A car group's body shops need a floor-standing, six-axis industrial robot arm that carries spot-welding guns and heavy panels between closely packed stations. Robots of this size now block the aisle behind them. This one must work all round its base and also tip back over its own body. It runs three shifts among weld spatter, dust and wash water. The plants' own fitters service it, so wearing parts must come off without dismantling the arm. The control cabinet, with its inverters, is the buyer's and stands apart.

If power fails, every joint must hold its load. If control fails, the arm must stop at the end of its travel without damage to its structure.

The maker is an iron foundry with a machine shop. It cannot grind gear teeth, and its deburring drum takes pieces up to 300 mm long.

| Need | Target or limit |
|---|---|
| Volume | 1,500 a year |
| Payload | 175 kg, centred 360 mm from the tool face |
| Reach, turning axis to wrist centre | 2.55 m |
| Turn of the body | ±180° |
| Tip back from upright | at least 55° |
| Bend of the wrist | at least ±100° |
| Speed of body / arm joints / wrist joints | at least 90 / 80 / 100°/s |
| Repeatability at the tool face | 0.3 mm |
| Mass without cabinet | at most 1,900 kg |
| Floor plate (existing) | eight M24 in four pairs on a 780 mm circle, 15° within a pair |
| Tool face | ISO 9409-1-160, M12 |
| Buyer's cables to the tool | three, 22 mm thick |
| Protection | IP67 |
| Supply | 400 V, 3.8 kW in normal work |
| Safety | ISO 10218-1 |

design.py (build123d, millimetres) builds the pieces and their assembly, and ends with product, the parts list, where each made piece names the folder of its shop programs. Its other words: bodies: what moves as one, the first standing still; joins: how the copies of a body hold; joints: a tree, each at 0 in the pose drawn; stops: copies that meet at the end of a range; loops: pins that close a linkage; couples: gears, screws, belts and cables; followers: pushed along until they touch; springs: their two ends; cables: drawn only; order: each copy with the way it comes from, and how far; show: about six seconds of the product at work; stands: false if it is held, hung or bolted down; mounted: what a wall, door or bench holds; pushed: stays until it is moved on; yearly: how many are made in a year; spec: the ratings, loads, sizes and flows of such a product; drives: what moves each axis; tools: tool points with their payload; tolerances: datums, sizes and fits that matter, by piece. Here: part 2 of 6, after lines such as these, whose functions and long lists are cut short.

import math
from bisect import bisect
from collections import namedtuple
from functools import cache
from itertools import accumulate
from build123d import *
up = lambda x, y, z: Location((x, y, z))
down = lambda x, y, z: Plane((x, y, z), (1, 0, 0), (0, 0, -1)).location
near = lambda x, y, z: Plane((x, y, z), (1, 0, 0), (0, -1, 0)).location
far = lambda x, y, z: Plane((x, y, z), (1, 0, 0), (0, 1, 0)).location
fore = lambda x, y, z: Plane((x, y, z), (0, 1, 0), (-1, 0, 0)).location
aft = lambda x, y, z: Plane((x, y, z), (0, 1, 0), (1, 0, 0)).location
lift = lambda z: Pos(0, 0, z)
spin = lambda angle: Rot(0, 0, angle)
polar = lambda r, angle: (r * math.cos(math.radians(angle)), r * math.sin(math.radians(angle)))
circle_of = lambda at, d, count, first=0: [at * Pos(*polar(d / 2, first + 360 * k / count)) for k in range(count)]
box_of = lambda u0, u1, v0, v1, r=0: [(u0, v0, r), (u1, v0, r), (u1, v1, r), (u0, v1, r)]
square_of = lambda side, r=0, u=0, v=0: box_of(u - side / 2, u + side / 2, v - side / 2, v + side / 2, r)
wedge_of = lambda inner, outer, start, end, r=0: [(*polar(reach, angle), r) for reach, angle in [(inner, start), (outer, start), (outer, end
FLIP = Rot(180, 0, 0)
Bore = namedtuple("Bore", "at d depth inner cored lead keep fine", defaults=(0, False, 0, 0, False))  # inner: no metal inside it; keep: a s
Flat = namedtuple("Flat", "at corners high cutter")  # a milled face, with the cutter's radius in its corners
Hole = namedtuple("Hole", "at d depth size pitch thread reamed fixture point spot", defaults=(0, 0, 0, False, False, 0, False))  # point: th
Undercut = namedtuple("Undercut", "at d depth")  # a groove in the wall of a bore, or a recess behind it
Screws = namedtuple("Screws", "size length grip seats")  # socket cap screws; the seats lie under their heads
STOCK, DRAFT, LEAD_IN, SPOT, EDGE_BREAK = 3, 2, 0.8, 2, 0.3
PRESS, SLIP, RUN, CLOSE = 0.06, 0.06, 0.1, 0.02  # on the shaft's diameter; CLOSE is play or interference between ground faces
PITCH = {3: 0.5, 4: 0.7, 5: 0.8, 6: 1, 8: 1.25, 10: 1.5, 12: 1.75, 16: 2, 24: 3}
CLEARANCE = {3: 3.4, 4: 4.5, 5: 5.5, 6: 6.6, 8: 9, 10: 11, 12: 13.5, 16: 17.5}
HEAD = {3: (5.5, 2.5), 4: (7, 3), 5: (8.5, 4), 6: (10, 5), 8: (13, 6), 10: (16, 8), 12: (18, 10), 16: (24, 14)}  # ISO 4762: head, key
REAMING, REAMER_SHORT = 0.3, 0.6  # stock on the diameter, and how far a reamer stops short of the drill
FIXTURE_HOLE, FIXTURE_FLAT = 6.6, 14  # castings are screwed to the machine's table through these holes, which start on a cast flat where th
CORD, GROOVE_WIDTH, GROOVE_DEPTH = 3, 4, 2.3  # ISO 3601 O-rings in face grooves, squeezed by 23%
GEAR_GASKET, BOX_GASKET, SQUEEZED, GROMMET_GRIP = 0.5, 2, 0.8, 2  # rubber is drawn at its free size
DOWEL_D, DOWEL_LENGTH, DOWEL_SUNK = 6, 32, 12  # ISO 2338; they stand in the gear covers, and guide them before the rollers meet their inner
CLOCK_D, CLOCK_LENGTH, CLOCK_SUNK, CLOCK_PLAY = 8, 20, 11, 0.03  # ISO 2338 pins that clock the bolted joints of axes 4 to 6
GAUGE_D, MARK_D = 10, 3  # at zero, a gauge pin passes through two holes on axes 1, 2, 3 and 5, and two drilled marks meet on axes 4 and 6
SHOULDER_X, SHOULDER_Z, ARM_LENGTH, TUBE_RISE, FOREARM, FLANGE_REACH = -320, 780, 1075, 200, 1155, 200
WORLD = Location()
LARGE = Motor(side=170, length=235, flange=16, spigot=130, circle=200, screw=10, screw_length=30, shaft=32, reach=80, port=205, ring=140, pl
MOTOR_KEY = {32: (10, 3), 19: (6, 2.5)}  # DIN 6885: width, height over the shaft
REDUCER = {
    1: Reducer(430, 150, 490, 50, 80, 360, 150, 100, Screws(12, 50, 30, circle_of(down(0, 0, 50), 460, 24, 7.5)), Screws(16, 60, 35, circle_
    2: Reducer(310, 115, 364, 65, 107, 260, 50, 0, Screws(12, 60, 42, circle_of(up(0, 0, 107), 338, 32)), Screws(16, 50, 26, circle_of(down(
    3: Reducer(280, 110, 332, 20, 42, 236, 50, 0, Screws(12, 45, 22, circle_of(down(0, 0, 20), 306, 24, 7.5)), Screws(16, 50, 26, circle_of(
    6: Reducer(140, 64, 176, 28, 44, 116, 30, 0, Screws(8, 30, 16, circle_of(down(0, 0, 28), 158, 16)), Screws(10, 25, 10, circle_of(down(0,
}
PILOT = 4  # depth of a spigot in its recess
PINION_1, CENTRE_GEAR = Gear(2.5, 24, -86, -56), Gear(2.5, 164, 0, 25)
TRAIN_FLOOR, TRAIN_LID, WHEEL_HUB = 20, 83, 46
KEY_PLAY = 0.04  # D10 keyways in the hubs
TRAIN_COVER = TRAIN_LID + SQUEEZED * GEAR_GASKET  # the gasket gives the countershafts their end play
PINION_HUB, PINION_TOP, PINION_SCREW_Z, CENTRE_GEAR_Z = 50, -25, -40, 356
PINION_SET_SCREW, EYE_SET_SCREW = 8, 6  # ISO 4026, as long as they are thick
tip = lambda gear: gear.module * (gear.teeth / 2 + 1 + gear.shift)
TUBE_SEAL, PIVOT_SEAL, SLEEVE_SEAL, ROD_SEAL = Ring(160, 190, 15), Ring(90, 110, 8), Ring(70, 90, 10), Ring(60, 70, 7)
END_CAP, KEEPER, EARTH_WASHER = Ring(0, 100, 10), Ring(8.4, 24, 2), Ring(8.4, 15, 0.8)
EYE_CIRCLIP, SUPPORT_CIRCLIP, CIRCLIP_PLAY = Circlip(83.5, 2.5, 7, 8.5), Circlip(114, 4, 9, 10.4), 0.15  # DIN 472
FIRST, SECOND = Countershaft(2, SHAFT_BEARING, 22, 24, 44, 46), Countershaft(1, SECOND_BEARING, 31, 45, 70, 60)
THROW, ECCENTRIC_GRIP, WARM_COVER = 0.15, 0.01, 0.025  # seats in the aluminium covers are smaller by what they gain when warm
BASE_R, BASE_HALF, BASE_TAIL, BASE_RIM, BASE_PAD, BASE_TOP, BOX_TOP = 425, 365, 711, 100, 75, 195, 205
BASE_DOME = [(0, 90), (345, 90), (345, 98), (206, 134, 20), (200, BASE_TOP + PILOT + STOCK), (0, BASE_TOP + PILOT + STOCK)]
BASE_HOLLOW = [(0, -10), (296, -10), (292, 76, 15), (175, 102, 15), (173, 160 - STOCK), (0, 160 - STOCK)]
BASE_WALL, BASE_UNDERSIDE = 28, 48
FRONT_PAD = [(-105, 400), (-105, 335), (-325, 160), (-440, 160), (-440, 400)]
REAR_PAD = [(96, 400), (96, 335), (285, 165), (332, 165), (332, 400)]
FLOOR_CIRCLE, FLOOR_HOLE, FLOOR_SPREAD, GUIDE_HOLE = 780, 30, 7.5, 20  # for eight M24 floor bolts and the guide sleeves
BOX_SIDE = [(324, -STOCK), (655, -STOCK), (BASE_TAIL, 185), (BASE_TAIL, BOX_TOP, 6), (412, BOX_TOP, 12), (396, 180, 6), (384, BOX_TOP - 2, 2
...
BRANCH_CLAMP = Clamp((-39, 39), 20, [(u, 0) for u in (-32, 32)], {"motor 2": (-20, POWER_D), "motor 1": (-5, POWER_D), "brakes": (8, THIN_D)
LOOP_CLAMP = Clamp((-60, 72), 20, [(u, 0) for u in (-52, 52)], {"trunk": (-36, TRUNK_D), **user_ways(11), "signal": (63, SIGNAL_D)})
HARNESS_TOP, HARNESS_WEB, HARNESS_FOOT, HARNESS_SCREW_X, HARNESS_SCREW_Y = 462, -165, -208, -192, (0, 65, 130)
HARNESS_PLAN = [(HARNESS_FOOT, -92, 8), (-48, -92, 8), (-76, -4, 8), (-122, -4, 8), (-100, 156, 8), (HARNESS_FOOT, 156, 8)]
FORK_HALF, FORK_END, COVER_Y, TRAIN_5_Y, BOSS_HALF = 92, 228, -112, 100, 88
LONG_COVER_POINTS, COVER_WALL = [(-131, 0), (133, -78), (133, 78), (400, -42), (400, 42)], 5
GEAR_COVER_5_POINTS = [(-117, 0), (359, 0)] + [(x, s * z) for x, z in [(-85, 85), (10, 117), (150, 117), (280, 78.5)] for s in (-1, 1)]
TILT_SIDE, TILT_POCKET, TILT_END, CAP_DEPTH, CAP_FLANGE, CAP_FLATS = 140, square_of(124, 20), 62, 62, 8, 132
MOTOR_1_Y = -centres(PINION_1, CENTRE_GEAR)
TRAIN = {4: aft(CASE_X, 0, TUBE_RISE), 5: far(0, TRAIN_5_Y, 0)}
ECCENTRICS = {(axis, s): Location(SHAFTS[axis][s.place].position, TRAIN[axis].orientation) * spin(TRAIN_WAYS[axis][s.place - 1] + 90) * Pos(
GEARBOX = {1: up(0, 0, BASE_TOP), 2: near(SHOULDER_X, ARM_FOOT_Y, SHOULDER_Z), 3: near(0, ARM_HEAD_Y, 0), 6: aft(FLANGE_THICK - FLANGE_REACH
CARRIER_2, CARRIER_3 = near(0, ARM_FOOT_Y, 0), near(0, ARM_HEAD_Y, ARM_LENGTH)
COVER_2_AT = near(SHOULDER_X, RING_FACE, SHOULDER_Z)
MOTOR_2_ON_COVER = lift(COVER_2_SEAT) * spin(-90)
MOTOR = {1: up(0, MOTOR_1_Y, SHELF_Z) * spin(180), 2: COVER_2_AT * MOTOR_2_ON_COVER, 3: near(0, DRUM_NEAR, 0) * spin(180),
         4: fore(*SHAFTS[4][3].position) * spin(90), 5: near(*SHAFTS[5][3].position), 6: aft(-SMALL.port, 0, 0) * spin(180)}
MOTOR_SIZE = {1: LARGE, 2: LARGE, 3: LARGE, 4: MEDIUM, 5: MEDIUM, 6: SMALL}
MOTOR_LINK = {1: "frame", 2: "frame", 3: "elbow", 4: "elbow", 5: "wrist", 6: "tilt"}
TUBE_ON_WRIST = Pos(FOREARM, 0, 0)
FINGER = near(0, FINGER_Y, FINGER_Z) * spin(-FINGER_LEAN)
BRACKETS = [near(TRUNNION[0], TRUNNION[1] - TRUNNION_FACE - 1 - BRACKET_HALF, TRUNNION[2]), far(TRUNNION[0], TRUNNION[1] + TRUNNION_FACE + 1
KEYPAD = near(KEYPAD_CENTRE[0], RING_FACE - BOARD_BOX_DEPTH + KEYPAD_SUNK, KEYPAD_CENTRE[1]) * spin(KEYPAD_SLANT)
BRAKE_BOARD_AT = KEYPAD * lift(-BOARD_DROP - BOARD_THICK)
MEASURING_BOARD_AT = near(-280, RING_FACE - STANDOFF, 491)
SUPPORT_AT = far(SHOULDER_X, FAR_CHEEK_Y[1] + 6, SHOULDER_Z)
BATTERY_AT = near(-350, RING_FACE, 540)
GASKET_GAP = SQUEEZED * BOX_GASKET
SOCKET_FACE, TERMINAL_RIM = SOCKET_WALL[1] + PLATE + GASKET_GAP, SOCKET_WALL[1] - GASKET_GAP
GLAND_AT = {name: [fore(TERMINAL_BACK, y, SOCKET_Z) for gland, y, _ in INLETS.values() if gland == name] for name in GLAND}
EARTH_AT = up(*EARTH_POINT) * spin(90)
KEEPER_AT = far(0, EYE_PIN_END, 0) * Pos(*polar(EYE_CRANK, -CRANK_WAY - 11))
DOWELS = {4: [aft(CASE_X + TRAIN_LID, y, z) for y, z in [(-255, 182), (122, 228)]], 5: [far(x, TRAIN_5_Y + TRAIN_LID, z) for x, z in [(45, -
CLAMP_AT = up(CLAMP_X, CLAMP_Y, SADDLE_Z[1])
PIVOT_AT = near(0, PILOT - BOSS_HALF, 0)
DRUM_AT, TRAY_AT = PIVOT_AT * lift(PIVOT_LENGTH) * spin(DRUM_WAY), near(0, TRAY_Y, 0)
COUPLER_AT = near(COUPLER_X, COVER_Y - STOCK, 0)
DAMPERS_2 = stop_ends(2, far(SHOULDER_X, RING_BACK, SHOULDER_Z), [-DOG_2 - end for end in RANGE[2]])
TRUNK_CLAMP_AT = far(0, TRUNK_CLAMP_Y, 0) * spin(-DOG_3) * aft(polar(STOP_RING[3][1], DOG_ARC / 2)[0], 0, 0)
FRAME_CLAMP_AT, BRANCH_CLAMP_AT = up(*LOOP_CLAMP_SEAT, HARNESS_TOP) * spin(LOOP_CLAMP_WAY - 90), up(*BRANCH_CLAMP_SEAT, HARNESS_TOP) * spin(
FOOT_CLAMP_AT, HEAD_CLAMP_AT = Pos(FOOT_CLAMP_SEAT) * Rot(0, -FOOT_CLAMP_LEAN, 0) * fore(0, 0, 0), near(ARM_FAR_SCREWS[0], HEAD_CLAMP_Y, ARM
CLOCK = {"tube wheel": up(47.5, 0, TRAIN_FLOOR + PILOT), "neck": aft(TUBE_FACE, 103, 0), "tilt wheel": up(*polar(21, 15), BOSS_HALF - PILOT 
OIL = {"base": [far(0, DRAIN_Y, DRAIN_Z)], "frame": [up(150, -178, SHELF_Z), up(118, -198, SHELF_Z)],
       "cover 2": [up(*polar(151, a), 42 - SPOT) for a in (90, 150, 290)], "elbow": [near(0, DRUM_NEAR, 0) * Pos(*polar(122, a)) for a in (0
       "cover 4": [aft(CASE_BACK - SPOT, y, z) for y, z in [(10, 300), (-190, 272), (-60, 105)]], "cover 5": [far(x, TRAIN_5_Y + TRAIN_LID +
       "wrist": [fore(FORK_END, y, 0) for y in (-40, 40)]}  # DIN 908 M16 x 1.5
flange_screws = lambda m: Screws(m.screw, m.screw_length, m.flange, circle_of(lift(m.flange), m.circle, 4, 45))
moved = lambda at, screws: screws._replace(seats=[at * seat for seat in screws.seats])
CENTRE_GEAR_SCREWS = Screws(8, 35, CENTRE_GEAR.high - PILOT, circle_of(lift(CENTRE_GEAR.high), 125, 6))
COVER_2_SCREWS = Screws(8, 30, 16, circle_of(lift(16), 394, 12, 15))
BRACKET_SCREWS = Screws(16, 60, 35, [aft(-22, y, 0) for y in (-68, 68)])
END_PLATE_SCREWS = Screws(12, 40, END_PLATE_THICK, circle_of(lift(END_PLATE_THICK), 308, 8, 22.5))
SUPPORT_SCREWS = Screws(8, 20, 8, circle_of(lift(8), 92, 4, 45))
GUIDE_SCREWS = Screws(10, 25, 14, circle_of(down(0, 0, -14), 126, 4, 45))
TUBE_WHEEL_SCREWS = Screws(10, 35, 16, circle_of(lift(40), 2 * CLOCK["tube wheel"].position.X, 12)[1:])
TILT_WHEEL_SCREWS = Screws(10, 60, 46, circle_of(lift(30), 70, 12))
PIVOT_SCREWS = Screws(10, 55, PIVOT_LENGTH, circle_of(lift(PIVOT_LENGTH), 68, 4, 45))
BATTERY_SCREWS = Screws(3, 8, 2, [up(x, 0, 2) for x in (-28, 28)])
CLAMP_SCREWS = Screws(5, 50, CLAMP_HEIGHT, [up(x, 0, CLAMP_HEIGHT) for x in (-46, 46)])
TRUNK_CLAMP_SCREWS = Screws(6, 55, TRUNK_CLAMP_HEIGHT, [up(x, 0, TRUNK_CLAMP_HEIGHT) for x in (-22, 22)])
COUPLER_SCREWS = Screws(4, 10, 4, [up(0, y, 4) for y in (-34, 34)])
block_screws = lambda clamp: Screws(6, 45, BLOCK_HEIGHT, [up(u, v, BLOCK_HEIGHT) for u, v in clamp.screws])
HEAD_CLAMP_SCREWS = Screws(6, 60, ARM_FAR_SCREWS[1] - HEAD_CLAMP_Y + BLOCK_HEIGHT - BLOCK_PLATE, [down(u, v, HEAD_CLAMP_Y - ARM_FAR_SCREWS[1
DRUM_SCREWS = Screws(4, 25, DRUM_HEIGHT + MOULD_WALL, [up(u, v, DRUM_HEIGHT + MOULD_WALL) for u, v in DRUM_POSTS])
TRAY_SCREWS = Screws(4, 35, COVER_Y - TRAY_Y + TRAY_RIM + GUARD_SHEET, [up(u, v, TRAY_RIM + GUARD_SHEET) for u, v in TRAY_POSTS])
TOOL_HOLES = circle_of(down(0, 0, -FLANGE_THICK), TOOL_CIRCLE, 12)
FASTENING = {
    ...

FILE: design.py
    "case 1": ("frame", moved(GEARBOX[1], REDUCER[1].case_screws)),
    "centre gear": ("centre gear", moved(lift(CENTRE_GEAR_Z), CENTRE_GEAR_SCREWS)),
    "case 2": ("frame", moved(GEARBOX[2], REDUCER[2].case_screws)),
    "cover 2": ("frame", moved(COVER_2_AT, COVER_2_SCREWS)),
    "support": ("frame", moved(SUPPORT_AT, SUPPORT_SCREWS)),
    "near bracket": ("frame", moved(BRACKETS[0], BRACKET_SCREWS)),
    "far bracket": ("frame", moved(BRACKETS[1], BRACKET_SCREWS)),
    "board cover": ("frame", Screws(6, 55, 44, [near(x, RING_FACE - 44, z) for x, z in [(-296, 535), (-276, 440), (-181, 538)]])),
    "measuring board": ("frame", Screws(3, 6, BOARD_THICK, [MEASURING_BOARD_AT * up(x, y, BOARD_THICK) for x, y in MEASURING_HOLES])),
    "brake board": ("frame", Screws(3, 8, BOARD_THICK, [BRAKE_BOARD_AT * down(x, y, 0) for x, y in BRAKE_HOLES])),
    "battery": ("frame", moved(BATTERY_AT, BATTERY_SCREWS)),
    "harness bracket": ("frame", Screws(5, 16, PLATE, [up(HARNESS_SCREW_X, y, DECK_Z + PLATE) for y in HARNESS_SCREW_Y])),
    "frame clamp": ("frame", moved(FRAME_CLAMP_AT, block_screws(LOOP_CLAMP))),
    "branch clamp": ("frame", moved(BRANCH_CLAMP_AT, block_screws(BRANCH_CLAMP))),
    "end plate": ("balancer", moved(aft(SHELL_END, 0, 0), END_PLATE_SCREWS)),
    "guide": ("balancer", moved(aft(SHELL_NOSE, 0, 0), GUIDE_SCREWS)),
    "carrier 2": ("lower arm", moved(CARRIER_2, REDUCER[2].output_screws)),
    "carrier 3": ("lower arm", moved(CARRIER_3, REDUCER[3].output_screws)),
    "keeper": ("lower arm", Screws(8, 16, KEEPER.width, [KEEPER_AT * lift(KEEPER.width)])),
    "foot clamp": ("lower arm", moved(FOOT_CLAMP_AT, block_screws(LOOP_CLAMP))),
    "head clamp": ("lower arm", moved(HEAD_CLAMP_AT, HEAD_CLAMP_SCREWS)),
    "case 3": ("elbow", moved(GEARBOX[3], REDUCER[3].case_screws)),
    "cover 4": ("elbow", Screws(6, 35, 22, [aft(CASE_X + TRAIN_LID + 22, y, z) for y, z in [(-255, 110), (-255, 255), (-209, 326), (-75, 390), (55, 330), (122, 200), (80, 96), (-15, 58), (-170, 67)]])),
    "saddle": ("elbow", Screws(8, 16, PLATE, [near(x, SIDE_PAD_Y - PLATE, 245) for x in (-160, -102)])),
    "clamp": ("elbow", moved(CLAMP_AT, CLAMP_SCREWS)),
    "trunk clamp": ("elbow", moved(TRUNK_CLAMP_AT, TRUNK_CLAMP_SCREWS)),
    "outlet": ("elbow", Screws(8, 16, SHEET, [near(x, ELBOW_LUG_Y[0] - SHEET, z) for x, z in [(-132, -172), (-126, -208)]])),
    "splice box": ("elbow", Screws(6, 55, 44, [far(x, ELBOW_LUG_Y[1] + 44, -216) for x in (-85, -45)])),
    "tube wheel": ("wrist", moved(TUBE_ON_WRIST * aft(CASE_X, 0, 0), TUBE_WHEEL_SCREWS)),
    "guard": ("wrist", Screws(6, 12, GUARD_SHEET, [near(FOREARM + x, GUARD_Y[0], z) for x, z in GUARD_POINTS])),
    "neck": ("wrist", Screws(12, 45, TUBE_FLANGE, [seat for seat in circle_of(aft(NECK_X + TUBE_FLANGE, 0, 0), 206, 16, 11.25) if seat.position.Y > -95])),
    "long cover": ("wrist", Screws(6, 25, 15, [near(x, COVER_Y - 15, z) for x, z in LONG_COVER_POINTS])),
    "coupler": ("wrist", moved(COUPLER_AT, COUPLER_SCREWS)),
    "tray": ("wrist", moved(TRAY_AT, TRAY_SCREWS)),
    "cover 5": ("wrist", Screws(6, 20, 9, [far(x, TRAIN_5_Y + TRAIN_LID + 9, z) for x, z in GEAR_COVER_5_POINTS])),
    "tilt wheel": ("tilt", moved(TRAIN[5], TILT_WHEEL_SCREWS)),
    "pivot": ("tilt", moved(PIVOT_AT, PIVOT_SCREWS)),
    "drum": ("tilt", moved(DRUM_AT, DRUM_SCREWS)),
    "cap": ("tilt", Screws(5, 16, CAP_FLANGE, circle_of(aft(TILT_END + CAP_FLANGE, 0, 0), 168, 4, 45))),
    "case 6": ("tilt", moved(GEARBOX[6], REDUCER[6].case_screws)),
    "carrier 6": ("flange", moved(GEARBOX[6], REDUCER[6].output_screws)),
    "tool": ("flange", Screws(12, 40, 22, [GEARBOX[6] * at * lift(22) for k, at in enumerate(TOOL_HOLES) if k % 3])),  # these stand loose, waiting for a tool's plate
    **{f"motor {axis}": (MOTOR_LINK[axis], moved(MOTOR[axis], flange_screws(MOTOR_SIZE[axis]))) for axis in MOTOR},
}
FAST = {name: screws for name, (link, screws) in FASTENING.items()}

# ---------------------------------------------------------------- Lofted bodies


def section(x, y0, y1, z0, z1, n, mid, slope, side):
    """The outline across X at x: y0 to y1 wide at height mid, z0 to z1 high. n: 2 an ellipse, 3 full, 6 nearly square; (above, below) if they differ. Both halves lean in from mid by slope, the draft."""
    y, half, edges = (y0 + y1) / 2, (y1 - y0) / 2, []
    for high, power in zip((z1 - mid, z0 - mid), n if isinstance(n, tuple) else (n, n)):
        if abs(high) < 1e-6:
            edges.append(Edge.make_line((x, y1, mid), (x, y0, mid)))
            continue
        lean = min(slope * abs(high), 0.6 * half)
        turns = [k * math.pi / 400 for k in range(401)]
        rise = [abs(math.sin(t)) ** (2 / power) if 0 < k < 400 else 0 for k, t in enumerate(turns)]
        fine = [Vector(x, y + (half - lean * r) * math.copysign(abs(math.cos(t)) ** (2 / power), math.cos(t)), mid + high * r) for t, r in zip(turns, rise)]
        run = [0, *accumulate((b - a).length for a, b in zip(fine, fine[1:]))]
        spots = [(bisect(run, s := run[-1] * k / 12) - 1, s) for k in range(1, 12)]
        points = [fine[0], *(fine[i] + (fine[i + 1] - fine[i]) * ((s - run[i]) / (run[i + 1] - run[i])) for i, s in spots), fine[-1]]
        ways = [Vector(0, -lean, way * high).normalized() * (run[-1] / 12) for way in (1, -1)]
        edges.append(Edge.make_spline(points, ways, parameters=list(range(13)), scale=False))
    return Wire([edges[side < 0], Edge.make_line((x, y0, mid), (x, y1, mid))] if side else edges)


def rounded(s, depth, how):
    """Rows that close the end s over depth: a "dome", a barrel about "y" or "z" (which narrows at its tip, for draft), or "flat" with an edge of that radius."""
    x, y0, y1, z0, z1, n, mid = s
    y, out = (y0 + y1) / 2, []
    for f in (0.12, 0.2, 0.3, 0.4, 0.5, 0.6, 0.7, 0.8, 0.87, 0.93, 0.97, 0.99, 1):
        fy, fz = {"dome": (f, f), "y": (1, f), "z": (f, 1 - (1 - f) ** 4 * 1.3), "flat": (1, 1)}[how]
        edge = abs(depth) * (1 - f) * (how == "flat")
        out.append((x + depth * (1 - math.sqrt(1 - f * f)), y + (y0 - y) * fy + edge, y + (y1 - y) * fy - edge, mid + (z0 - mid) * fz + edge, mid + (z1 - mid) * fz - edge, n, mid))
    return out


def even(rows):
    """Rows at even steps, on curves that pass through the given ones and never overshoot them: a loft through uneven sections bulges."""
    flat = [(*r[:5], *(r[5] if isinstance(r[5], tuple) else (r[5], r[5])), r[6]) for r in rows]
    steps = [math.hypot(b[0] - a[0], max(abs(v - u) for u, v in zip(a[1:5], b[1:5]))) for a, b in zip(flat, flat[1:])]
    rates = [[(v - u) / h for u, v in zip(a, b)] for a, b, h in zip(flat, flat[1:], steps)]
    slopes = [rates[0], *([2 * p * q / (p + q) if p * q > 0 else 0 for p, q in zip(a, b)] for a, b in zip(rates, rates[1:])), rates[-1]]
    out, count = [], min(max(round(sum(steps) / 15), 20), 40)
    for i in range(count):
        s, k = i * sum(steps) / (count - 1), 0
        while k < len(steps) - 1 and s > steps[k]:
            s, k = s - steps[k], k + 1
        t, h = s / steps[k], steps[k]
        r = [(1 + 2 * t) * (1 - t) ** 2 * a + t * (1 - t) ** 2 * h * p + t * t * (3 - 2 * t) * b + t * t * (t - 1) * h * q for a, b, p, q in zip(flat[k], flat[k + 1], slopes[k], slopes[k + 1])]
        out.append((*r[:5], (r[5], r[6]), r[7]))
    return out


def laid(rows, wall, start, end, past):
    rows = [(*r[:5], r[5] if len(r) > 5 else 2.5, r[6] if len(r) > 6 else (r[3] + r[4]) / 2) for r in rows]
    if wall:
        slope = lambda k, i: (rows[min(k + 1, len(rows) - 1)][i] - rows[max(k - 1, 0)][i]) / (rows[min(k + 1, len(rows) - 1)][0] - rows[max(k - 1, 0)][0])
        rows = [(r[0], *(r[i] + wall * math.hypot(1, slope(k, i)) * (1 if i % 2 else -1) for i in range(1, 5)), *r[5:]) for k, r in enumerate(rows)]
    for way, how in ((1, start), (-1, end)):
        first, rest = (rows[0], rows[1:]) if way > 0 else (rows[-1], rows[-2::-1])
        first = (first[0] + way * (wall if how else -past * bool(wall)), *first[1:])
        rows = ((rounded(first, way * max(how[0] - wall, 1), how[1]) if how else [first]) + rest)[::way]
    return even(rows)


def body(rows, wall=0.0, start=None, end=None, side=0, past=1.0, draft=1.5, at=Plane.XY):
    """A smooth solid along X through rows (x, y0, y1, z0, z1, n, mid); n and mid may be left off; mid = z0 (a flat bottom) is for solid bodies with square or dome ends only.
    start, end: (depth, "dome", "y", "z" or "flat") closes that end inside the first or last x, round or with an edge radius, and the next row lies further in than depth; None cuts it square and leaves it open.
    With wall: the room inside, which runs past an open end. side: 1 or -1 gives only what lies above or below mid; a room then reaches 1 past it, so that a half shell is the one less the other. at: where X, Y and Z lie."""
    rows = [(*r[:6], r[6] - side * bool(wall)) for r in laid(rows, wall, start, end, past)]
    near = [(rows[max(k - 1, 0)], rows[min(k + 1, len(rows) - 1)]) for k in range(len(rows))]
    steep = [min(math.hypot(1, max(abs(b[1] - a[1]), abs(b[2] - a[2])) / (b[0] - a[0])), 4) for a, b in near]
    return Solid.make_loft([at * section(*r, math.tan(math.radians(draft)) * s, side) for r, s in zip(rows, steep)])


# ---------------------------------------------------------------- Plain features


def winding(corners):
    """1 if the corners run anticlockwise, else -1."""
    return 1 if sum(a[0] * b[1] - a[1] * b[0] for a, b in zip(corners, corners[1:] + corners[:1])) > 0 else -1


def outline(plane, corners):
    """A sketch through corners (u, v) or (u, v, radius)."""
    with BuildSketch(plane) as sketch:
        Polygon(*[corner[:2] for corner in corners[::winding(corners)]], align=None)
        for u, v, *radius in corners:
            if radius and radius[0]:
                fillet(sketch.vertices().sort_by_distance((u, v, 0))[0], radius[0])
    return sketch.sketch


def inset(corners, by, least=3):
    """The same outline, moved inward."""
    points = [Vector(*corner[:2]) for corner in corners]
    hand, inner = winding(corners), []
    for before, here, after, corner in zip(points[-1:] + points, points, points[1:] + points[:1], corners):
        a, b = (Vector(0, 0, hand).cross(way).normalized() for way in (here - before, after - here))
        point = here + (a + b) * (by / (1 + a.dot(b)))
        inner.append((point.X, point.Y, max(sum(corner[2:]) - by, least)))
    return inner


def pad(at, corners, height, draft=0, edge=0):
    """An outline raised from a place, with draft and a rounded top edge."""
    with BuildPart() as part:
        extrude(outline(Plane.XY, corners), height, taper=draft)
        if edge:
            fillet(part.faces().sort_by(Axis.Z)[-1].edges(), edge)
    return at * part.part


def prism(axis, corners, start, end, draft=0, edge=0):
    """A pad along "x", "y" or "z", from start to end; its corners are given on the other two axes."""
    forward = end > start
    at = {"x": (aft if forward else fore)(start, 0, 0), "y": (far if forward else near)(0, start, 0), "z": (up if forward else down)(0, 0, start)}[axis]
    hand = 1 if forward != (axis == "y") else -1
    return pad(at, [(u, hand * v, *r) for u, v, *r in corners], abs(end - start), draft, edge)


def turned(profile, at=WORLD):
    """A profile of (radius, height) or (radius, height, fillet), revolved about the place's z."""
    with BuildPart() as part:
        revolve(outline(Plane.XZ, profile), Axis.Z)
    return at * part.part


def disc(at, d, low, high):
    return at * lift(low) * Solid.make_cylinder(d / 2, high - low)


def boss(at, d, depth, draft=6):
    """A round boss whose top is the place."""
    return at * lift(-depth) * Solid.make_cone(d / 2 + depth * math.tan(math.radians(draft)), d / 2, depth)


def teeth(gear, hub):
    """A rim, from the hub's radius out, with 20 degree involute teeth, one of them on +x."""
    m, angle = gear.module, math.radians(20)
    pitch = m * gear.teeth / 2
    base, root, step = pitch * math.cos(angle), pitch - (1.25 - gear.shift) * m, 360 / gear.teeth
    involute, thick = lambda a: math.tan(a) - a, m * (math.pi / 2 + 2 * gear.shift * math.tan(angle)) - gear.thinned
    half = lambda r: math.degrees(thick / (2 * pitch) + involute(angle) - involute(math.acos(min(1, base / r))))
    start = math.hypot(base, pitch * math.sin(angle) - (1 - gear.shift) * m / math.sin(angle))  # where the hob's straight flank ends
    land, edges = step / 2 - math.degrees(0.15 * m / pitch), []
    for k in range(gear.teeth):
        point = lambda r, a: Vector(*polar(r, k * step + a), gear.low)
        for side in (-1, 1):
            edges.append(Edge.make_spline([point(r, side * half(r)) for r in (start + (tip(gear) - start) * share for share in (0, 0.08, 0.28, 0.6, 1))]))
            edges.append(Edge.make_bezier(point(start, side * half(start)), point(root, side * min(half(root), 0.98 * land)), point(root, side * land)))
        edges.append(Edge.make_three_point_arc(*[point(tip(gear), side * half(tip(gear))) for side in (-1, 0, 1)]))
        edges.append(Edge.make_line(point(root, land), point(root, step - land)))
    return Solid.extrude(Face(Wire(edges), [Wire.make_circle(hub, Plane.XY.offset(gear.low))]), (0, 0, gear.high - gear.low))


def stop_lugs(axis, places, sunk):
    """The two lugs that back an axis's dampers, rooted so far under the dampers' face."""
    return [pad(at * Pos(-STOP_R[axis], 0, -sunk), wedge_of(*STOP_RING[axis], side * PIN_ARC, side * (PIN_ARC + LUG_ARC), 4), sunk + DAMPER_HEIGHT) for side, at in zip((-1, 1), places)]


def dog(axis, at, height):
    return pad(at * lift(-height), wedge_of(*STOP_RING[axis], -DOG_ARC / 2, DOG_ARC / 2, 4), height)


def keyway(width, reach, low, high):
    return prism("z", box_of(0, reach, -width / 2, width / 2), low, high)


# ---------------------------------------------------------------- Machined features


def faced(at, d, inner=0, high=STOCK, keep=0):
    return Bore(at * lift(high), d, high, inner, keep=keep)


def seat(at, d, depth, inner=None, lead=LEAD_IN):
    """A cored and bored seat; without inner it runs out into the open."""
    return Bore(at, d, depth, d if inner is None else inner, True, lead)


def flat(at, corners, high=STOCK, cutter=50):
    return Flat(at, [corner[:2] for corner in corners], high, cutter)


def groove(at, ring):
    return Bore(at, ring + CORD + GROOVE_WIDTH, GROOVE_DEPTH, keep=ring + CORD - GROOVE_WIDTH)


def sealed_seat(at, d, depth, inner=None):
    """A seat with a step at its mouth, for an O-ring round the spigot."""
    return [seat(at, d, depth, inner, lead=0), Bore(at, d + 2 * GROOVE_WIDTH, GROOVE_DEPTH, d), Bore(at * lift(-GROOVE_DEPTH), d, 1, d, lead=0.5)]

def dowel_holes(axis, in_cover=False):
    if in_cover:
        return [pin_hole(at * lift(TRAIN_COVER - TRAIN_LID) * FLIP, DOWEL_D, DOWEL_SUNK) for at in DOWELS[axis]]
    return [Hole(at, DOWEL_D + RUN / 2, DOWEL_LENGTH - DOWEL_SUNK + 1, reamed=True) for at in DOWELS[axis]]


def pin_hole(at, d, depth):
    return Hole(at, d, depth, reamed=True, point=REAMER_SHORT + 0.3 * (d - REAMING))


def clock_hole(name, depth):
    """The hole that slips over a clocking pin."""
    return Hole(CLOCK[name] * FLIP, CLOCK_D + CLOCK_PLAY, depth, reamed=True)


def drilled(at, d, depth):
    return Hole(at, d, depth, point=0.3 * d)


def zero_mark(at):
    return drilled(at, MARK_D, 1.5)


def spot_face(at, d, high=STOCK):
    return Hole(at * lift(high), d, high, spot=True)


def circlip_groove(at, clip):
    """The place lies on the ring that the circlip holds."""
    return Undercut(at * lift(clip.thick + CIRCLIP_PLAY), clip.groove, clip.thick + CIRCLIP_PLAY)


def tap(at, size, thread, pitch=None):
    pitch = pitch or PITCH[size]
    return Hole(at, round(size - pitch + 0.01, 1), thread + 2 * pitch, size, pitch, thread)


def tapped(screws, thread=None):
    return [tap(at * lift(-screws.grip), screws.size, thread or screws.length - screws.grip + 2 * PITCH[screws.size]) for at in screws.seats]


def cleared(screws):
    return [Hole(at, CLEARANCE[screws.size], screws.grip + 0.5) for at in screws.seats]


def sunk(screws, depth):
    return [Bore(at * lift(depth), HEAD[screws.size][0] + 2, depth) for at in screws.seats] + cleared(screws)


def scallops(screws, middle, height):
    """Cast recesses for the heads of screws round a cover's edge, open away from its middle."""
    return [boss(Pos((at.position - Vector(middle)).normalized() * 6) * at * FLIP, 25, height, DRAFT) for at in screws.seats]


def plug_faces(name, high=STOCK):
    return [faced(at, 26, high=high) for at in OIL[name]]


def oil_ports(name, wall):
    return [tap(at, 16, wall + 3, 1.5) for at in OIL[name]]


def fixture(depth, *places):
    return [Hole(at, FIXTURE_HOLE, depth, fixture=True) for at in places]


def motor_seat(at, motor, opening):
    """A square face with the spigot's recess, the O-ring's groove and four tapped holes."""
    return [flat(at, square_of(motor.side + 10)), seat(at, motor.spigot, PILOT + 1, opening), groove(at, motor.ring), *tapped(moved(at, flange_screws(motor)))]


def shaft_seats(axis, in_cover=False):
    places = {s: ECCENTRICS[axis, s] * (lift(TRAIN_COVER) * FLIP if in_cover else lift(TRAIN_FLOOR)) for s in (FIRST, SECOND)}
    return [cut for s, at in places.items() for cut in (Bore(at, s.eccentric - WARM_COVER * in_cover, s.bearing.width, lead=LEAD_IN, fine=True), Bore(at * lift(-s.bearing.width), s.bearing.outer - 7, 1))]


def removed(cut):
    """The metal that one feature takes away."""
    if isinstance(cut, Flat):
        c = cut.corners
        return pad(cut.at, [(*here, cut.cutter / 2 * (winding([before, here, after]) == winding(c))) for before, here, after in zip(c[-1:] + c, c, c[1:] + c[:1])], cut.high + 0.5)
    if isinstance(cut, Undercut):
        return disc(cut.at, cut.d, -cut.depth, 0)
    r = cut.d / 2
    if isinstance(cut, Hole):
        mouth = [(cut.size / 2, 0), (cut.size / 2, -cut.thread), (r, -cut.thread)] if cut.size else [(r, 0)]
        floor = [(r - REAMING / 2, -cut.depth), (r - REAMING / 2, -cut.depth - REAMER_SHORT)] if cut.point and cut.reamed else []
        return turned([(0, 0), *mouth, (r, -cut.depth), *floor, (0, -cut.depth - cut.point)], cut.at)
    mouth = [(r + cut.lead, 0), (r, -cut.lead)] if cut.lead else [(r, 0)]
    return turned([(cut.keep / 2, 0), *mouth, (r, -cut.depth), (cut.keep / 2, -cut.depth)], cut.at)


def machine(cuts):
    """Takes the features out of the piece that is being built: faces first, then bores, then holes."""
    for kind in (Flat, Bore, Undercut, Hole):
        if solids := [removed(cut) for cut in cuts if isinstance(cut, kind)]:
            add(solids, mode=Mode.SUBTRACT)


def core_out(cuts):
    """Leaves the cored seats open in the casting that is being built, with stock on wall and floor."""
    for cut in cuts:
        if isinstance(cut, Bore) and cut.cored:
            add(disc(cut.at, cut.d - 2 * STOCK, -cut.depth + STOCK * (cut.inner < cut.d), STOCK + 1), mode=Mode.SUBTRACT)


# ---------------------------------------------------------------- Base and axis 1

FLOOR_PADS = [[(x, side * y) for x, y in corners] for corners in (FRONT_PAD, REAR_PAD) for side in (-1, 1)]
FLOOR_POINTS = [polar(FLOOR_CIRCLE / 2, 45 + 90 * k + side * FLOOR_SPREAD) for k in range(4) for side in (-1, 1)]
GUIDE_POINTS = [polar(FLOOR_CIRCLE / 2, 45 + 90 * k) for k in range(4)]
FINGER_OUTLINE = FINGER_SIDE + [(-u, v, r) for u, v, r in reversed(FINGER_SIDE)]
SLEEVE_AT, SLEEVE_BORE = down(0, 0, 160), PIVOT_SEAL.bore + 2 * RUN
BASE_CUTS = [
    flat(down(0, 0, 0), [(-450, -150), (-250, -395), (690, -395), (690, 395), (-250, 395), (-450, 150)]),
    faced(SLEEVE_AT, 340, 80),
    *[faced(up(x, y, BASE_PAD), 45) for x, y in FLOOR_POINTS],
    flat(up(0, 0, BOX_TOP - SHEET), box_of(415, 645, -336, 336), cutter=20),
    faced(up(0, 0, BASE_TOP + PILOT), 410, 340),
    seat(up(0, 0, BASE_TOP + PILOT), REDUCER[1].carrier, PILOT, 80),
    seat(up(0, 0, BASE_TOP), SLEEVE_BORE, 39), groove(GEARBOX[1], BASE_RING), Bore(SLEEVE_AT, SLEEVE_BORE + 2 * GROOVE_WIDTH, GROOVE_DEPTH, 80),
    faced(EARTH_AT, 44), *tapped(FAST["earth"]),  # this face is masked from the paint
    *cleared(FAST["carrier 1"]), *tapped(FAST["sleeve"]), *tapped(FAST["base clamp"]), *tapped(FAST["base cover"]), *tapped(FAST["socket plate"]), *tapped(FAST["finger cover"]),
    flat(up(0, DRAIN_Y, DRAIN_Z - 15), box_of(-36, 36, 0, 24), 36, 20), *oil_ports("base", 12),
    drilled(OIL["base"][0], DRAIN_D + 2, DRAIN_Y - DRAIN_R + DRAIN_D), drilled(up(0, DRAIN_R, BASE_TOP), DRAIN_D, BASE_TOP - DRAIN_Z),
    pin_hole(up(*polar(SYNC_R, SYNC_WAY), SYNC_POST_TOP), GAUGE_D, 16), tap(far(0, BASE_HALF, FINGER_Z), 16, 16),
    *[tap(face(BOX_SIDE_HOLE[0], y, BOX_SIDE_HOLE[1]), 12, 16) for face, y in [(near, -BASE_HALF), (far, BASE_HALF)]],
    *[Hole(up(x, y, BASE_PAD), FLOOR_HOLE, BASE_PAD + 1) for x, y in FLOOR_POINTS],
    *[Hole(up(x, y, BASE_PAD + STOCK), GUIDE_HOLE, BASE_PAD + STOCK + 6, reamed=True) for x, y in GUIDE_POINTS],
    *[Hole(face(LIFTING_EYE[0], y, LIFTING_EYE[1]), LIFTING_HOLE, BASE_WALL + 2) for face, y in [(near, -BASE_HALF), (far, BASE_HALF)]],
    *[flat(spin(angle) * up(NECK_GUARD_R - RUN, 0, NECK_GUARD_Z[0]), box_of(0, 22, -22, 22), 2 * (NECK_SCREW_Z - NECK_GUARD_Z[0]), 20) for angle in NECK_POSTS], *tapped(FAST["neck guard"]),
    *[tap(far(x, BASE_HALF, z), 8, 12) for x, z in BASE_FAR_HOLES],
    Hole(near(0, -BASE_HALF, FINGER_Z), FINGER_PIN, FINGER_PIN_LENGTH + 10, reamed=True),
    *fixture(60, up(-372, -60, BASE_RIM), up(-372, 60, BASE_RIM)), *fixture(32, up(680, -280, BOX_TOP), up(680, 280, BOX_TOP)),
]


def base_plan(wall, z):
    """The round front and flat sides of the base, so far inside its edge."""
    with BuildSketch(Plane.XY.offset(z)) as plan:
        Circle(BASE_R - wall)
        Rectangle(BASE_R - wall + 2, 2 * BASE_R, align=(Align.MIN, Align.CENTER))
        Rectangle(4 * BASE_R, 2 * (BASE_HALF - wall), mode=Mode.INTERSECT)
        fillet(plan.vertices().sort_by(Axis.X).filter_by(lambda v: abs(v.Y) > 100)[:2], 120)
    return plan.sketch


@cache
def base_casting():
    with BuildPart() as base:
        extrude(base_plan(0, -STOCK), BASE_RIM + STOCK, taper=1.5)
        fillet(base.faces().sort_by(Axis.Z)[-1].edges().filter_by(lambda e: e.center().X < BASE_R - 20), 12)
        extrude(base_plan(BASE_WALL, -STOCK), BASE_UNDERSIDE + STOCK, taper=DRAFT, mode=Mode.SUBTRACT)
        add(turned(BASE_DOME))
        add([boss(down(x, y, -STOCK), 48, BASE_UNDERSIDE + 8, DRAFT) for x, y in FLOOR_POINTS + GUIDE_POINTS])
        add([prism("z", inset(corners, -12), BASE_PAD + STOCK + 45, BASE_PAD + STOCK, 12) for corners in FLOOR_PADS], mode=Mode.SUBTRACT)
        add(prism("z", FINGER_BLOCK, -STOCK, FINGER_BLOCK_TOP, 1.5, 3))
        add([prism("z", SYNC_POST, BASE_PAD - 5, SYNC_POST_TOP, 1.2), prism("z", box_of(-22, 22, 190, DRAIN_Y + STOCK + 0.5, 5), 125, BASE_TOP + 1, 1.2)])
        add([spin(angle) * prism("z", box_of(190, NECK_GUARD_R + STOCK, -8, 8, 2), 112, NECK_SCREW_Z + 14, 1.2) for angle in NECK_POSTS])
        for side in (-1, 1):
            add(prism("y", BOX_SIDE, side * (BASE_HALF - BASE_WALL), side * BASE_HALF))
        inside = BASE_HALF - BASE_WALL / 2
        add([prism("y", wall, -inside, inside) for wall in (BOX_FRONT, BOX_BAR, box_of(*SOCKET_WALL, -STOCK, BOX_TOP))])
        add([prism("y", HUMP, -HUMP_HALF, HUMP_HALF), prism("z", EARTH_LEDGE, EARTH_POINT[2] - 24, EARTH_POINT[2] + STOCK)])
        add(turned(BASE_HOLLOW), mode=Mode.SUBTRACT)
        add(prism("y", TUNNEL, -TUNNEL_HALF, TUNNEL_HALF), mode=Mode.SUBTRACT)
        add([*[prism("x", window, SOCKET_WALL[0] - 1, SOCKET_WALL[1] + 1) for window in (SOCKET_WINDOW, USER_INLET)], prism("x", USER_WINDOW, BOX_FRONT[0][0] - 1, SOCKET_WALL[1] + 1)], mode=Mode.SUBTRACT)
        add([prism("z", corners, -STOCK, BASE_NOTCH_HEIGHT, DRAFT) for corners in BASE_NOTCHES], mode=Mode.SUBTRACT)
        # The finger's flank lies against one end of its pocket or the other.
        low, high = ((FINGER * Pos(u, v)).position for u, v, r in FINGER_SIDE[:2])
        flank = [low + (high - low) * k for k in (-0.2, 1.3)]
        wedge = [(p.X, p.Z) for p in flank] + [(-p.X, p.Z) for p in reversed(flank)]
        add([prism("y", corners, FINGER_Y + 1, FINGER_Y - FINGER_THICK - 1) for corners in (wedge, FINGER_HEEL)], mode=Mode.SUBTRACT)
        core_out(BASE_CUTS)
    return base.part


def square_edged_base():
    with BuildPart() as base:
        add(base_casting())
        machine(BASE_CUTS)
    return base.part


def make_base():
    with BuildPart() as base:
        add(square_edged_base())
        chamfer(base.edges().filter_by_position(Axis.Z, -1, 1).sort_by(Axis.X)[0], EDGE_BREAK)
    return base.part


def make_base_cover():
    with BuildPart() as cover:
        extrude(outline(Plane.XY.offset(BOX_TOP - SHEET), BASE_COVER), SHEET)
        machine(cleared(FAST["base cover"]))
    return cover.part


def make_finger_cover():
    with BuildPart() as cover:
        extrude(outline(Plane.XY.offset(FINGER_BLOCK_TOP), FINGER_COVER), FINGER_SHEET)
        extrude(outline(Plane.XY.offset(FINGER_BLOCK_TOP), FINGER_SLOT), FINGER_SHEET, mode=Mode.SUBTRACT)
        machine(cleared(FAST["finger cover"]))
    return cover.part


SOCKET_PLATE_CUTS = tapped(FAST["power socket"]) + tapped(FAST["signal socket"])


def socket_sheet(corners, face, thickness, holes):
    with BuildPart() as sheet:
        with BuildSketch(Plane.YZ.offset(face)):
            add(outline(Plane.XY, corners))
            with Locations((POWER_Y, SOCKET_Z)):
                RectangleRounded(*POWER_CUTOUT, 3, mode=Mode.SUBTRACT)
            with Locations((SIGNAL_Y, SOCKET_Z)):
                Circle(SIGNAL_CUTOUT / 2, mode=Mode.SUBTRACT)
        extrude(amount=thickness)
        machine(holes)
    return sheet.part


def make_socket_plate():
    return socket_sheet(SOCKET_PLATE, SOCKET_WALL[1], PLATE, [*cleared(FAST["socket plate"]), *cleared(FAST["terminal box"]), *SOCKET_PLATE_CUTS])


def make_socket_gasket():
    return socket_sheet(SOCKET_SEAL, SOCKET_WALL[1] + PLATE, BOX_GASKET, cleared(FAST["power socket"]) + cleared(FAST["signal socket"]))


gland_hole = lambda at, gland: tap(at, gland.d, TERMINAL_FLOOR + 3, 1.5)
TERMINAL_CUTS = [flat(aft(TERMINAL_RIM, 0, 0), inset(TERMINAL_BOX, -10)), flat(fore(TERMINAL_BACK, 0, 2 * SOCKET_Z), inset(TERMINAL_BOX, -10)),
                 *tapped(FAST["terminal box"]), *[gland_hole(at, GLAND[name]) for name in GLAND for at in GLAND_AT[name]]]


@cache
def terminal_box_casting():
    rim_x, floor_x = TERMINAL_RIM + STOCK, TERMINAL_BACK + TERMINAL_FLOOR
    with BuildPart() as box:
        outside = prism("x", TERMINAL_BOX, rim_x, TERMINAL_BACK - STOCK, DRAFT)
        add(outside)
        add(prism("x", inset(TERMINAL_BOX, TERMINAL_WALL, 6), rim_x, floor_x, DRAFT, 3), mode=Mode.SUBTRACT)
        add([boss(aft(rim_x, at.position.Y, at.position.Z), 14, rim_x - floor_x + 1, DRAFT) & outside for at in FAST["terminal box"].seats])
    return box.part


def make_terminal_box():
    """Seals the backs of both sockets; each cable leaves it through a gland"""
    with BuildPart() as box:
        add(terminal_box_casting())
        machine(TERMINAL_CUTS)
    return box.part


def make_terminal_gasket():
    with BuildPart() as gasket:
        with BuildSketch(Plane.YZ.offset(TERMINAL_RIM)):
            add(outline(Plane.XY, TERMINAL_BOX))
            add(outline(Plane.XY, inset(TERMINAL_BOX, TERMINAL_WALL)), mode=Mode.SUBTRACT)
            with Locations([(at.position.Y, at.position.Z) for at in FAST["terminal box"].seats]):
                Circle(7)
                Circle(CLEARANCE[5] / 2, mode=Mode.SUBTRACT)
        extrude(amount=BOX_GASKET)
    return gasket.part


NECK_GUARD_HOLES = [*cleared(FAST["neck guard"]), Hole(far(0, NECK_GUARD_R + NECK_SHEET, DRAIN_Z), DRAIN_ACCESS, 2 * NECK_SHEET)]


def make_neck_guard():
    """A drum round the turning case of gearbox 1, on which the spare length of the user's cables is wound"""
    return turned_piece(box_of(NECK_GUARD_R, NECK_GUARD_R + NECK_SHEET, *NECK_GUARD_Z), NECK_GUARD_HOLES)


FINGER_CUTS = [Hole(lift(FINGER_THICK), FINGER_PIN + 0.25, FINGER_THICK + 1)]


def make_stop_finger():
    with BuildPart() as finger:
        extrude(outline(Plane.XY, FINGER_OUTLINE), FINGER_THICK)
        machine(FINGER_CUTS)
    return finger.part


def pin_profile(*steps):
    """A solid pin of (diameter, from, to) steps, with a lead-in at each end; a cone joins steps that stand apart."""
    points = list(dict.fromkeys((d / 2, z) for d, low, high in steps for z in (low, high)))
    (r0, z0), (r1, z1) = points[0], points[-1]
    return [(0, z0), (r0 - LEAD_IN, z0), (r0, z0 + LEAD_IN), *points[1:-1], (r1, z1 - LEAD_IN), (r1 - LEAD_IN, z1), (0, z1)]


def turned_piece(profile, cuts=()):
    with BuildPart() as piece:
        revolve(outline(Plane.XZ, profile), Axis.Z)
        machine(cuts)
    return piece.part


FINGER_PIN_PROFILE = pin_profile((FINGER_PIN + PRESS, 0, FINGER_PIN_LENGTH))


def make_finger_pin():
    return turned_piece(FINGER_PIN_PROFILE)


def make_base_sleeve():
    return turned_piece(SLEEVE_1, cleared(FAST["sleeve"]))


CENTRE_GEAR_CUTS = [Bore(FLIP, REDUCER[1].sun, PILOT, REDUCER[1].hollow, lead=LEAD_IN), *cleared(CENTRE_GEAR_SCREWS), *fixture(CENTRE_GEAR.high + 1, *circle_of(lift(CENTRE_GEAR.high), 330, 6, 30))]
CENTRE_GEAR_WINDOWS = [(*polar(135, 60 * k), 80) for k in range(6)]


def make_centre_gear():
    with BuildPart() as gear:
        add(teeth(CENTRE_GEAR, REDUCER[1].hollow / 2))
        add([disc(Pos(x, y), d, 0, CENTRE_GEAR.high) for x, y, d in CENTRE_GEAR_WINDOWS], mode=Mode.SUBTRACT)
        machine(CENTRE_GEAR_CUTS)
    return gear.part


def hobbed(profile, gear, cuts=(), key=None):
    """A turned blank with its teeth; key: width and reach of a broached keyway."""
    hub = tip(gear) - 2.5 * gear.module
    with BuildPart() as wheel:
        revolve(outline(Plane.XZ, [(min(r, hub), z) for r, z in profile]), Axis.Z)
        if key:
            add(keyway(*key, min(p[1] for p in profile), max(p[1] for p in profile)), mode=Mode.SUBTRACT)
        machine(cuts)
        add(teeth(gear, hub))
    return wheel.part


rim = lambda gear: [(tip(gear), gear.low), (tip(gear), gear.high)]
PINION_BORE = LARGE.shaft + SLIP / 2
PINION_PROFILE = [(PINION_BORE / 2, PINION_1.low), *rim(PINION_1), (PINION_HUB / 2, PINION_1.high), (PINION_HUB / 2, PINION_TOP), (PINION_BORE / 2, PINION_TOP)]
PINION_CUTS = [tap(far(0, PINION_HUB / 2, PINION_SCREW_Z), PINION_SET_SCREW, 13)]
PINION_KEYWAY = (MOTOR_KEY[LARGE.shaft][0] + KEY_PLAY, LARGE.shaft / 2 + 3.3)


def make_motor_pinion():
    return hobbed(PINION_PROFILE, PINION_1, PINION_CUTS, PINION_KEYWAY)


# ---------------------------------------------------------------- Frame and axis 2

RIBS = [spin(360 * (k + 0.5) / RIB_COUNT) for k in range(RIB_COUNT)]
STANDOFFS = [MEASURING_BOARD_AT * up(x, y, -STANDOFF) for x, y in MEASURING_HOLES]
SHELF_BOSS, EYE_PIN_WAY = near(sum(SHELF_HOLES) / 2, SHELF[2][1] - 4, SHELF_HOLE_Z), far(SHOULDER_X + EYE_X, SUPPORT_AT.position.Y, SHOULDER_Z + EYE_Z)
MOTOR_1_PAD = box_of(-94, 94, MOTOR_1_Y - 88, MOTOR_1_Y + 78, 23)  # a cast gutter behind it keeps the cutter off the cheek
RING_GAUGE = Hole(near(RING_PIN_HOLE[0], RING_LUG_Y[1], RING_PIN_HOLE[1]), GAUGE_D, 35, reamed=True)
FRAME_CUTS = [
    faced(down(0, 0, SKIRT_Z), 2 * SKIRT_R + 6, REDUCER[1].body - 10),
    *sealed_seat(down(0, 0, SKIRT_Z), REDUCER[1].body, 48),
    seat(down(0, 0, 397), PIVOT_SEAL.outer, 25, lead=0),
    flat(lift(SHELF_Z), inset(MOTOR_1_PAD, -2)), *motor_seat(MOTOR[1], LARGE, 76)[1:],
    *plug_faces("frame"), *oil_ports("frame", 45),
    faced(COVER_2_AT, 420, COVER_2_SPIGOT - 10, high=10),
    flat(near(0, RING_FACE, 0), [(x, max(z, DECK_Z + 2)) for x, z, _ in inset(BOARD_BOX, -14)]),
    seat(COVER_2_AT, COVER_2_SPIGOT, ARM_FOOT_Y - REDUCER[2].low - RING_FACE, REDUCER[2].body - 10),
    *sealed_seat(GEARBOX[2] * lift(REDUCER[2].low), REDUCER[2].body, 34),
    faced(SUPPORT_AT, 130, SUPPORT_D - 10), seat(SUPPORT_AT, SUPPORT_D, 47),
    flat(near(0, NEAR_CHEEK_Y[0] + 1, 0), box_of(BRACKET_X, BRACKET_X + 24, 596, 806), 52, 20),
    flat(far(0, FAR_CHEEK_Y[0] - 1, 0), box_of(BRACKET_X, BRACKET_X + 24, -806, -596), 42, 20),
    *tapped(FAST["case 1"]), *tapped(FAST["case 2"]), *tapped(FAST["cover 2"]), *tapped(FAST["near bracket"]), *tapped(FAST["far bracket"]),
    *tapped(FAST["support"]), *[pin_hole(at, STOP_PIN, STOP_PIN_SUNK) for at in DAMPERS_2], *tapped(FAST["board cover"]), *tapped(FAST["battery"]), *[tap(at, 3, 8) for at in STANDOFFS],
    *tapped(FAST["harness bracket"]),
    # Tapped holes for extra stops, bolt-on fork-lift pockets and the user's equipment
    *[tap(rib * aft(RIB_R, 0, RIB_HOLE_Z), 12, 20) for rib in RIBS],
    *[tap(near(x, CHEEK_RIB_Y, z), 12, 20) for x in CHEEK_RIBS for z in CHEEK_RIB_HOLES],
    *[cut for x in SHELF_HOLES for at in [near(x, SHELF[2][1], SHELF_HOLE_Z)] for cut in (Bore(at, *SHELF_RECESS), tap(at * lift(-SHELF_RECESS[1]), 16, 20))],
    *[tap(far(x, SUPPORT_AT.position.Y, z), 12, 20) for x, z in FAR_BOSSES], *[tap(far(x, FAR_CHEEK_Y[1], z), size, 16) for size, x, z in FAR_HOLES],
    *[tap(far(*point), 16, 24) for point in FORK_LIFT_BOSSES], tap(SHELF_BOSS, 10, 16),
    *[tap(far(SHOULDER_X, RING_BACK, SHOULDER_Z) * Pos(*polar(RING_HOLE_R, -angle)), 12, 20) for angle in RING_HOLE_ANGLES],
    Hole(far(SHOULDER_X, FAR_CHEEK_Y[1], SHOULDER_Z) * Pos(*polar(REDUCER[2].output_screws.seats[0].position.X, -CHEEK_ACCESS_WAY)), CHEEK_ACCESS_D, 41),
    Hole(up(*polar(SYNC_R, SYNC_WAY), SYNC_EAR_Z[1]), GAUGE_D, 24, reamed=True), RING_GAUGE,
    Hole(near(RING_EYE[0], RING_LUG_Y[1], RING_EYE[1]), 40, 31),
    *fixture(38, *[near(x, NEAR_CHEEK_Y[1], z) for x in (246, 270) for z in (466, 490)]),
    *fixture(55, up(-118, -300, SHELF_Z + STOCK), up(130, -300, SHELF_Z + STOCK)), *fixture(28, *[up(x, y, DECK_Z) for x, y in [(-240, 216), (-240, 192), (-216, 216)]]),
]

@cache
def frame_casting():
    with BuildPart() as frame:
        revolve(outline(Plane.XZ, [(0, SKIRT_Z - STOCK), (SKIRT_R, SKIRT_Z - STOCK), (SKIRT_R, DECK_Z - 5), (SKIRT_R - 5, DECK_Z), (0, DECK_Z)]), Axis.Z)
        rib = prism("x", box_of(-22, 22, SKIRT_Z + 2, 404, 10), SKIRT_R - 6, RIB_R, 12)
        add([at * rib for at in RIBS])
        add(prism("z", SHELF, 392, SHELF_Z + STOCK))
        gutter = prism("z", box_of(-112, 112, MOTOR_1_Y + 50, NEAR_CHEEK_Y[0], 8), SHELF_Z - 2, SHELF_Z + 5)
        add(gutter.cut(prism("z", MOTOR_1_PAD, DECK_Z, SHELF_Z + 9)), mode=Mode.SUBTRACT)
        add(prism("z", FAR_DECK, 396, DECK_Z))
        add(disc(Pos(0, MOTOR_1_Y), 112, 332, 400))
        add([prism("z", STOP_LUG, 400, 286, 1), spin(SYNC_WAY) * prism("z", SYNC_EAR, *SYNC_EAR_Z)])
        add(prism("y", NEAR_CHEEK, *NEAR_CHEEK_Y))
        add(prism("y", FAR_CHEEK, *FAR_CHEEK_Y, edge=6))
        add(prism("y", CROSS_WALL, NEAR_CHEEK_Y[0] - 5, FAR_CHEEK_Y[0] + 5))
        add(turned([(0, RING_FACE - RING_BACK), (RING_R - 4, RING_FACE - RING_BACK), (RING_R, RING_FACE - RING_BACK + 4), (RING_R, STOCK, 26), (0, STOCK)], COVER_2_AT))
        add([prism("y", lug, *RING_LUG_Y) for lug in RING_LUGS] + stop_lugs(2, DAMPERS_2, 6))
        add([prism("y", box_of(x - 17, x + 17, low, 742, 14), NEAR_CHEEK_Y[1] + 2, CHEEK_RIB_Y, 10, 3) for x, low in zip(CHEEK_RIBS, (590, 425))])
        add(prism("y", box_of(165, BRACKET_X + STOCK, 565, 790, 8), NEAR_CHEEK_Y[0], CHEEK_RIB_Y, edge=5))
        add(prism("y", BOARD_BOX, NEAR_CHEEK_Y[1] + 2, RING_FACE - STOCK))
        add([boss(SUPPORT_AT * lift(STOCK), 120, 12, 20), *[boss(far(x, SUPPORT_AT.position.Y, z), 34, 10, 20) for x, z in FAR_BOSSES]])
        add([boss(up(*FOOT_STUB), 19, 4), boss(SHELF_BOSS, 32, 6, 20), boss(EYE_PIN_WAY, 84, 8, 20), *[boss(far(*point), 46, 72, 3) for point in FORK_LIFT_BOSSES]])
        add(pad(SUPPORT_AT * lift(-8) * spin(-CRANK_WAY), box_of(45, EYE_CRANK - 35, -12, 12), 7, 30))  # a rib between the two bosses
        add([turned(GEAR_ROOM), disc(Pos(0, MOTOR_1_Y), 80, 346, SHELF_Z + 5)], mode=Mode.SUBTRACT)
        add(disc(near(CHEEK_CABLE_HOLE[0], NEAR_CHEEK_Y[0], CHEEK_CABLE_HOLE[1]), CHEEK_CABLE_D, -1, 40), mode=Mode.SUBTRACT)
        add(prism("y", BOARD_WINDOW, NEAR_CHEEK_Y[0] + 1, RING_FACE - 5), mode=Mode.SUBTRACT)
        add(disc(EYE_PIN_WAY, EYE_PIN_HEAD + 8, -47, 1), mode=Mode.SUBTRACT)  # the eye pin is drawn through here
        core_out(FRAME_CUTS)
    return frame.part


def make_frame():
    with BuildPart() as frame:
        add(frame_casting())
        machine(FRAME_CUTS)
    return frame.part


def make_harness_bracket():
    """Stands on the deck, and carries the clamps between axes 1 and 2"""
    back, web, under = HARNESS_PLAN[1][0], HARNESS_WEB + PLATE, HARNESS_TOP - PLATE
    section = [(HARNESS_FOOT, DECK_Z), (web, DECK_Z, 3 * PLATE), (web, under, 2 * PLATE), (back, under), (back, HARNESS_TOP), (HARNESS_WEB, HARNESS_TOP, 3 * PLATE), (HARNESS_WEB, DECK_Z + PLATE, 2 * PLATE), (HARNESS_FOOT, DECK_Z + PLATE)]
    with BuildPart() as bracket:
        add(prism("y", section, HARNESS_PLAN[0][1], HARNESS_PLAN[-1][1]))
        add(prism("z", HARNESS_PLAN, DECK_Z, HARNESS_TOP), mode=Mode.INTERSECT)
        machine(cleared(FAST["harness bracket"]) + tapped(FAST["frame clamp"]) + tapped(FAST["branch clamp"]))
    return bracket.part


COVER_2_CUTS = [
    faced(down(0, 0, -PILOT), 380, 340), faced(FLIP, 420, high=PILOT + STOCK, keep=COVER_2_SPIGOT - RUN), groove(FLIP, COVER_2_RING),
    *motor_seat(MOTOR_2_ON_COVER, LARGE, 0), Bore(lift(COVER_2_SEAT - PILOT - 1), 60, COVER_2_SEAT - PILOT - COVER_2[0][1]),
    *cleared(COVER_2_SCREWS), *plug_faces("cover 2", SPOT), *oil_ports("cover 2", 40),
]


@cache
def shoulder_cover_casting():
    with BuildPart() as cover:
        revolve(outline(Plane.XZ, COVER_2), Axis.Z)
        add([boss(at * lift(SPOT), 30, 10) for at in OIL["cover 2"]])
    return cover.part


def make_shoulder_cover():
    with BuildPart() as cover:
        add(shoulder_cover_casting())
        machine(COVER_2_CUTS)
    return cover.part


BUTTONS = [Pos((k - 2.5) * KEY_PITCH, 0) for k in range(6)]
BOARD_RIM = RING_FACE - GASKET_GAP
BOARD_COVER_CUTS = [
    flat(far(0, BOARD_RIM, 0), [(x, -z) for x, z, r in inset(BOARD_BOX, -14)], cutter=20),
    flat(KEYPAD, box_of(*[side * (size / 2 + 1) for size in KEYPAD_SIZE for side in (-1, 1)]), KEYPAD_SUNK + KEYPAD_RIM, KEYPAD_SIZE[1]),
    *[faced(at * lift(-BOARD_THICK), 12) for at in FAST["brake board"].seats], *tapped(FAST["brake board"]),
    *sunk(FAST["board cover"], 9), *[Hole(KEYPAD * at, 11, BOARD_BOX_WALL + 1) for at in BUTTONS],
]
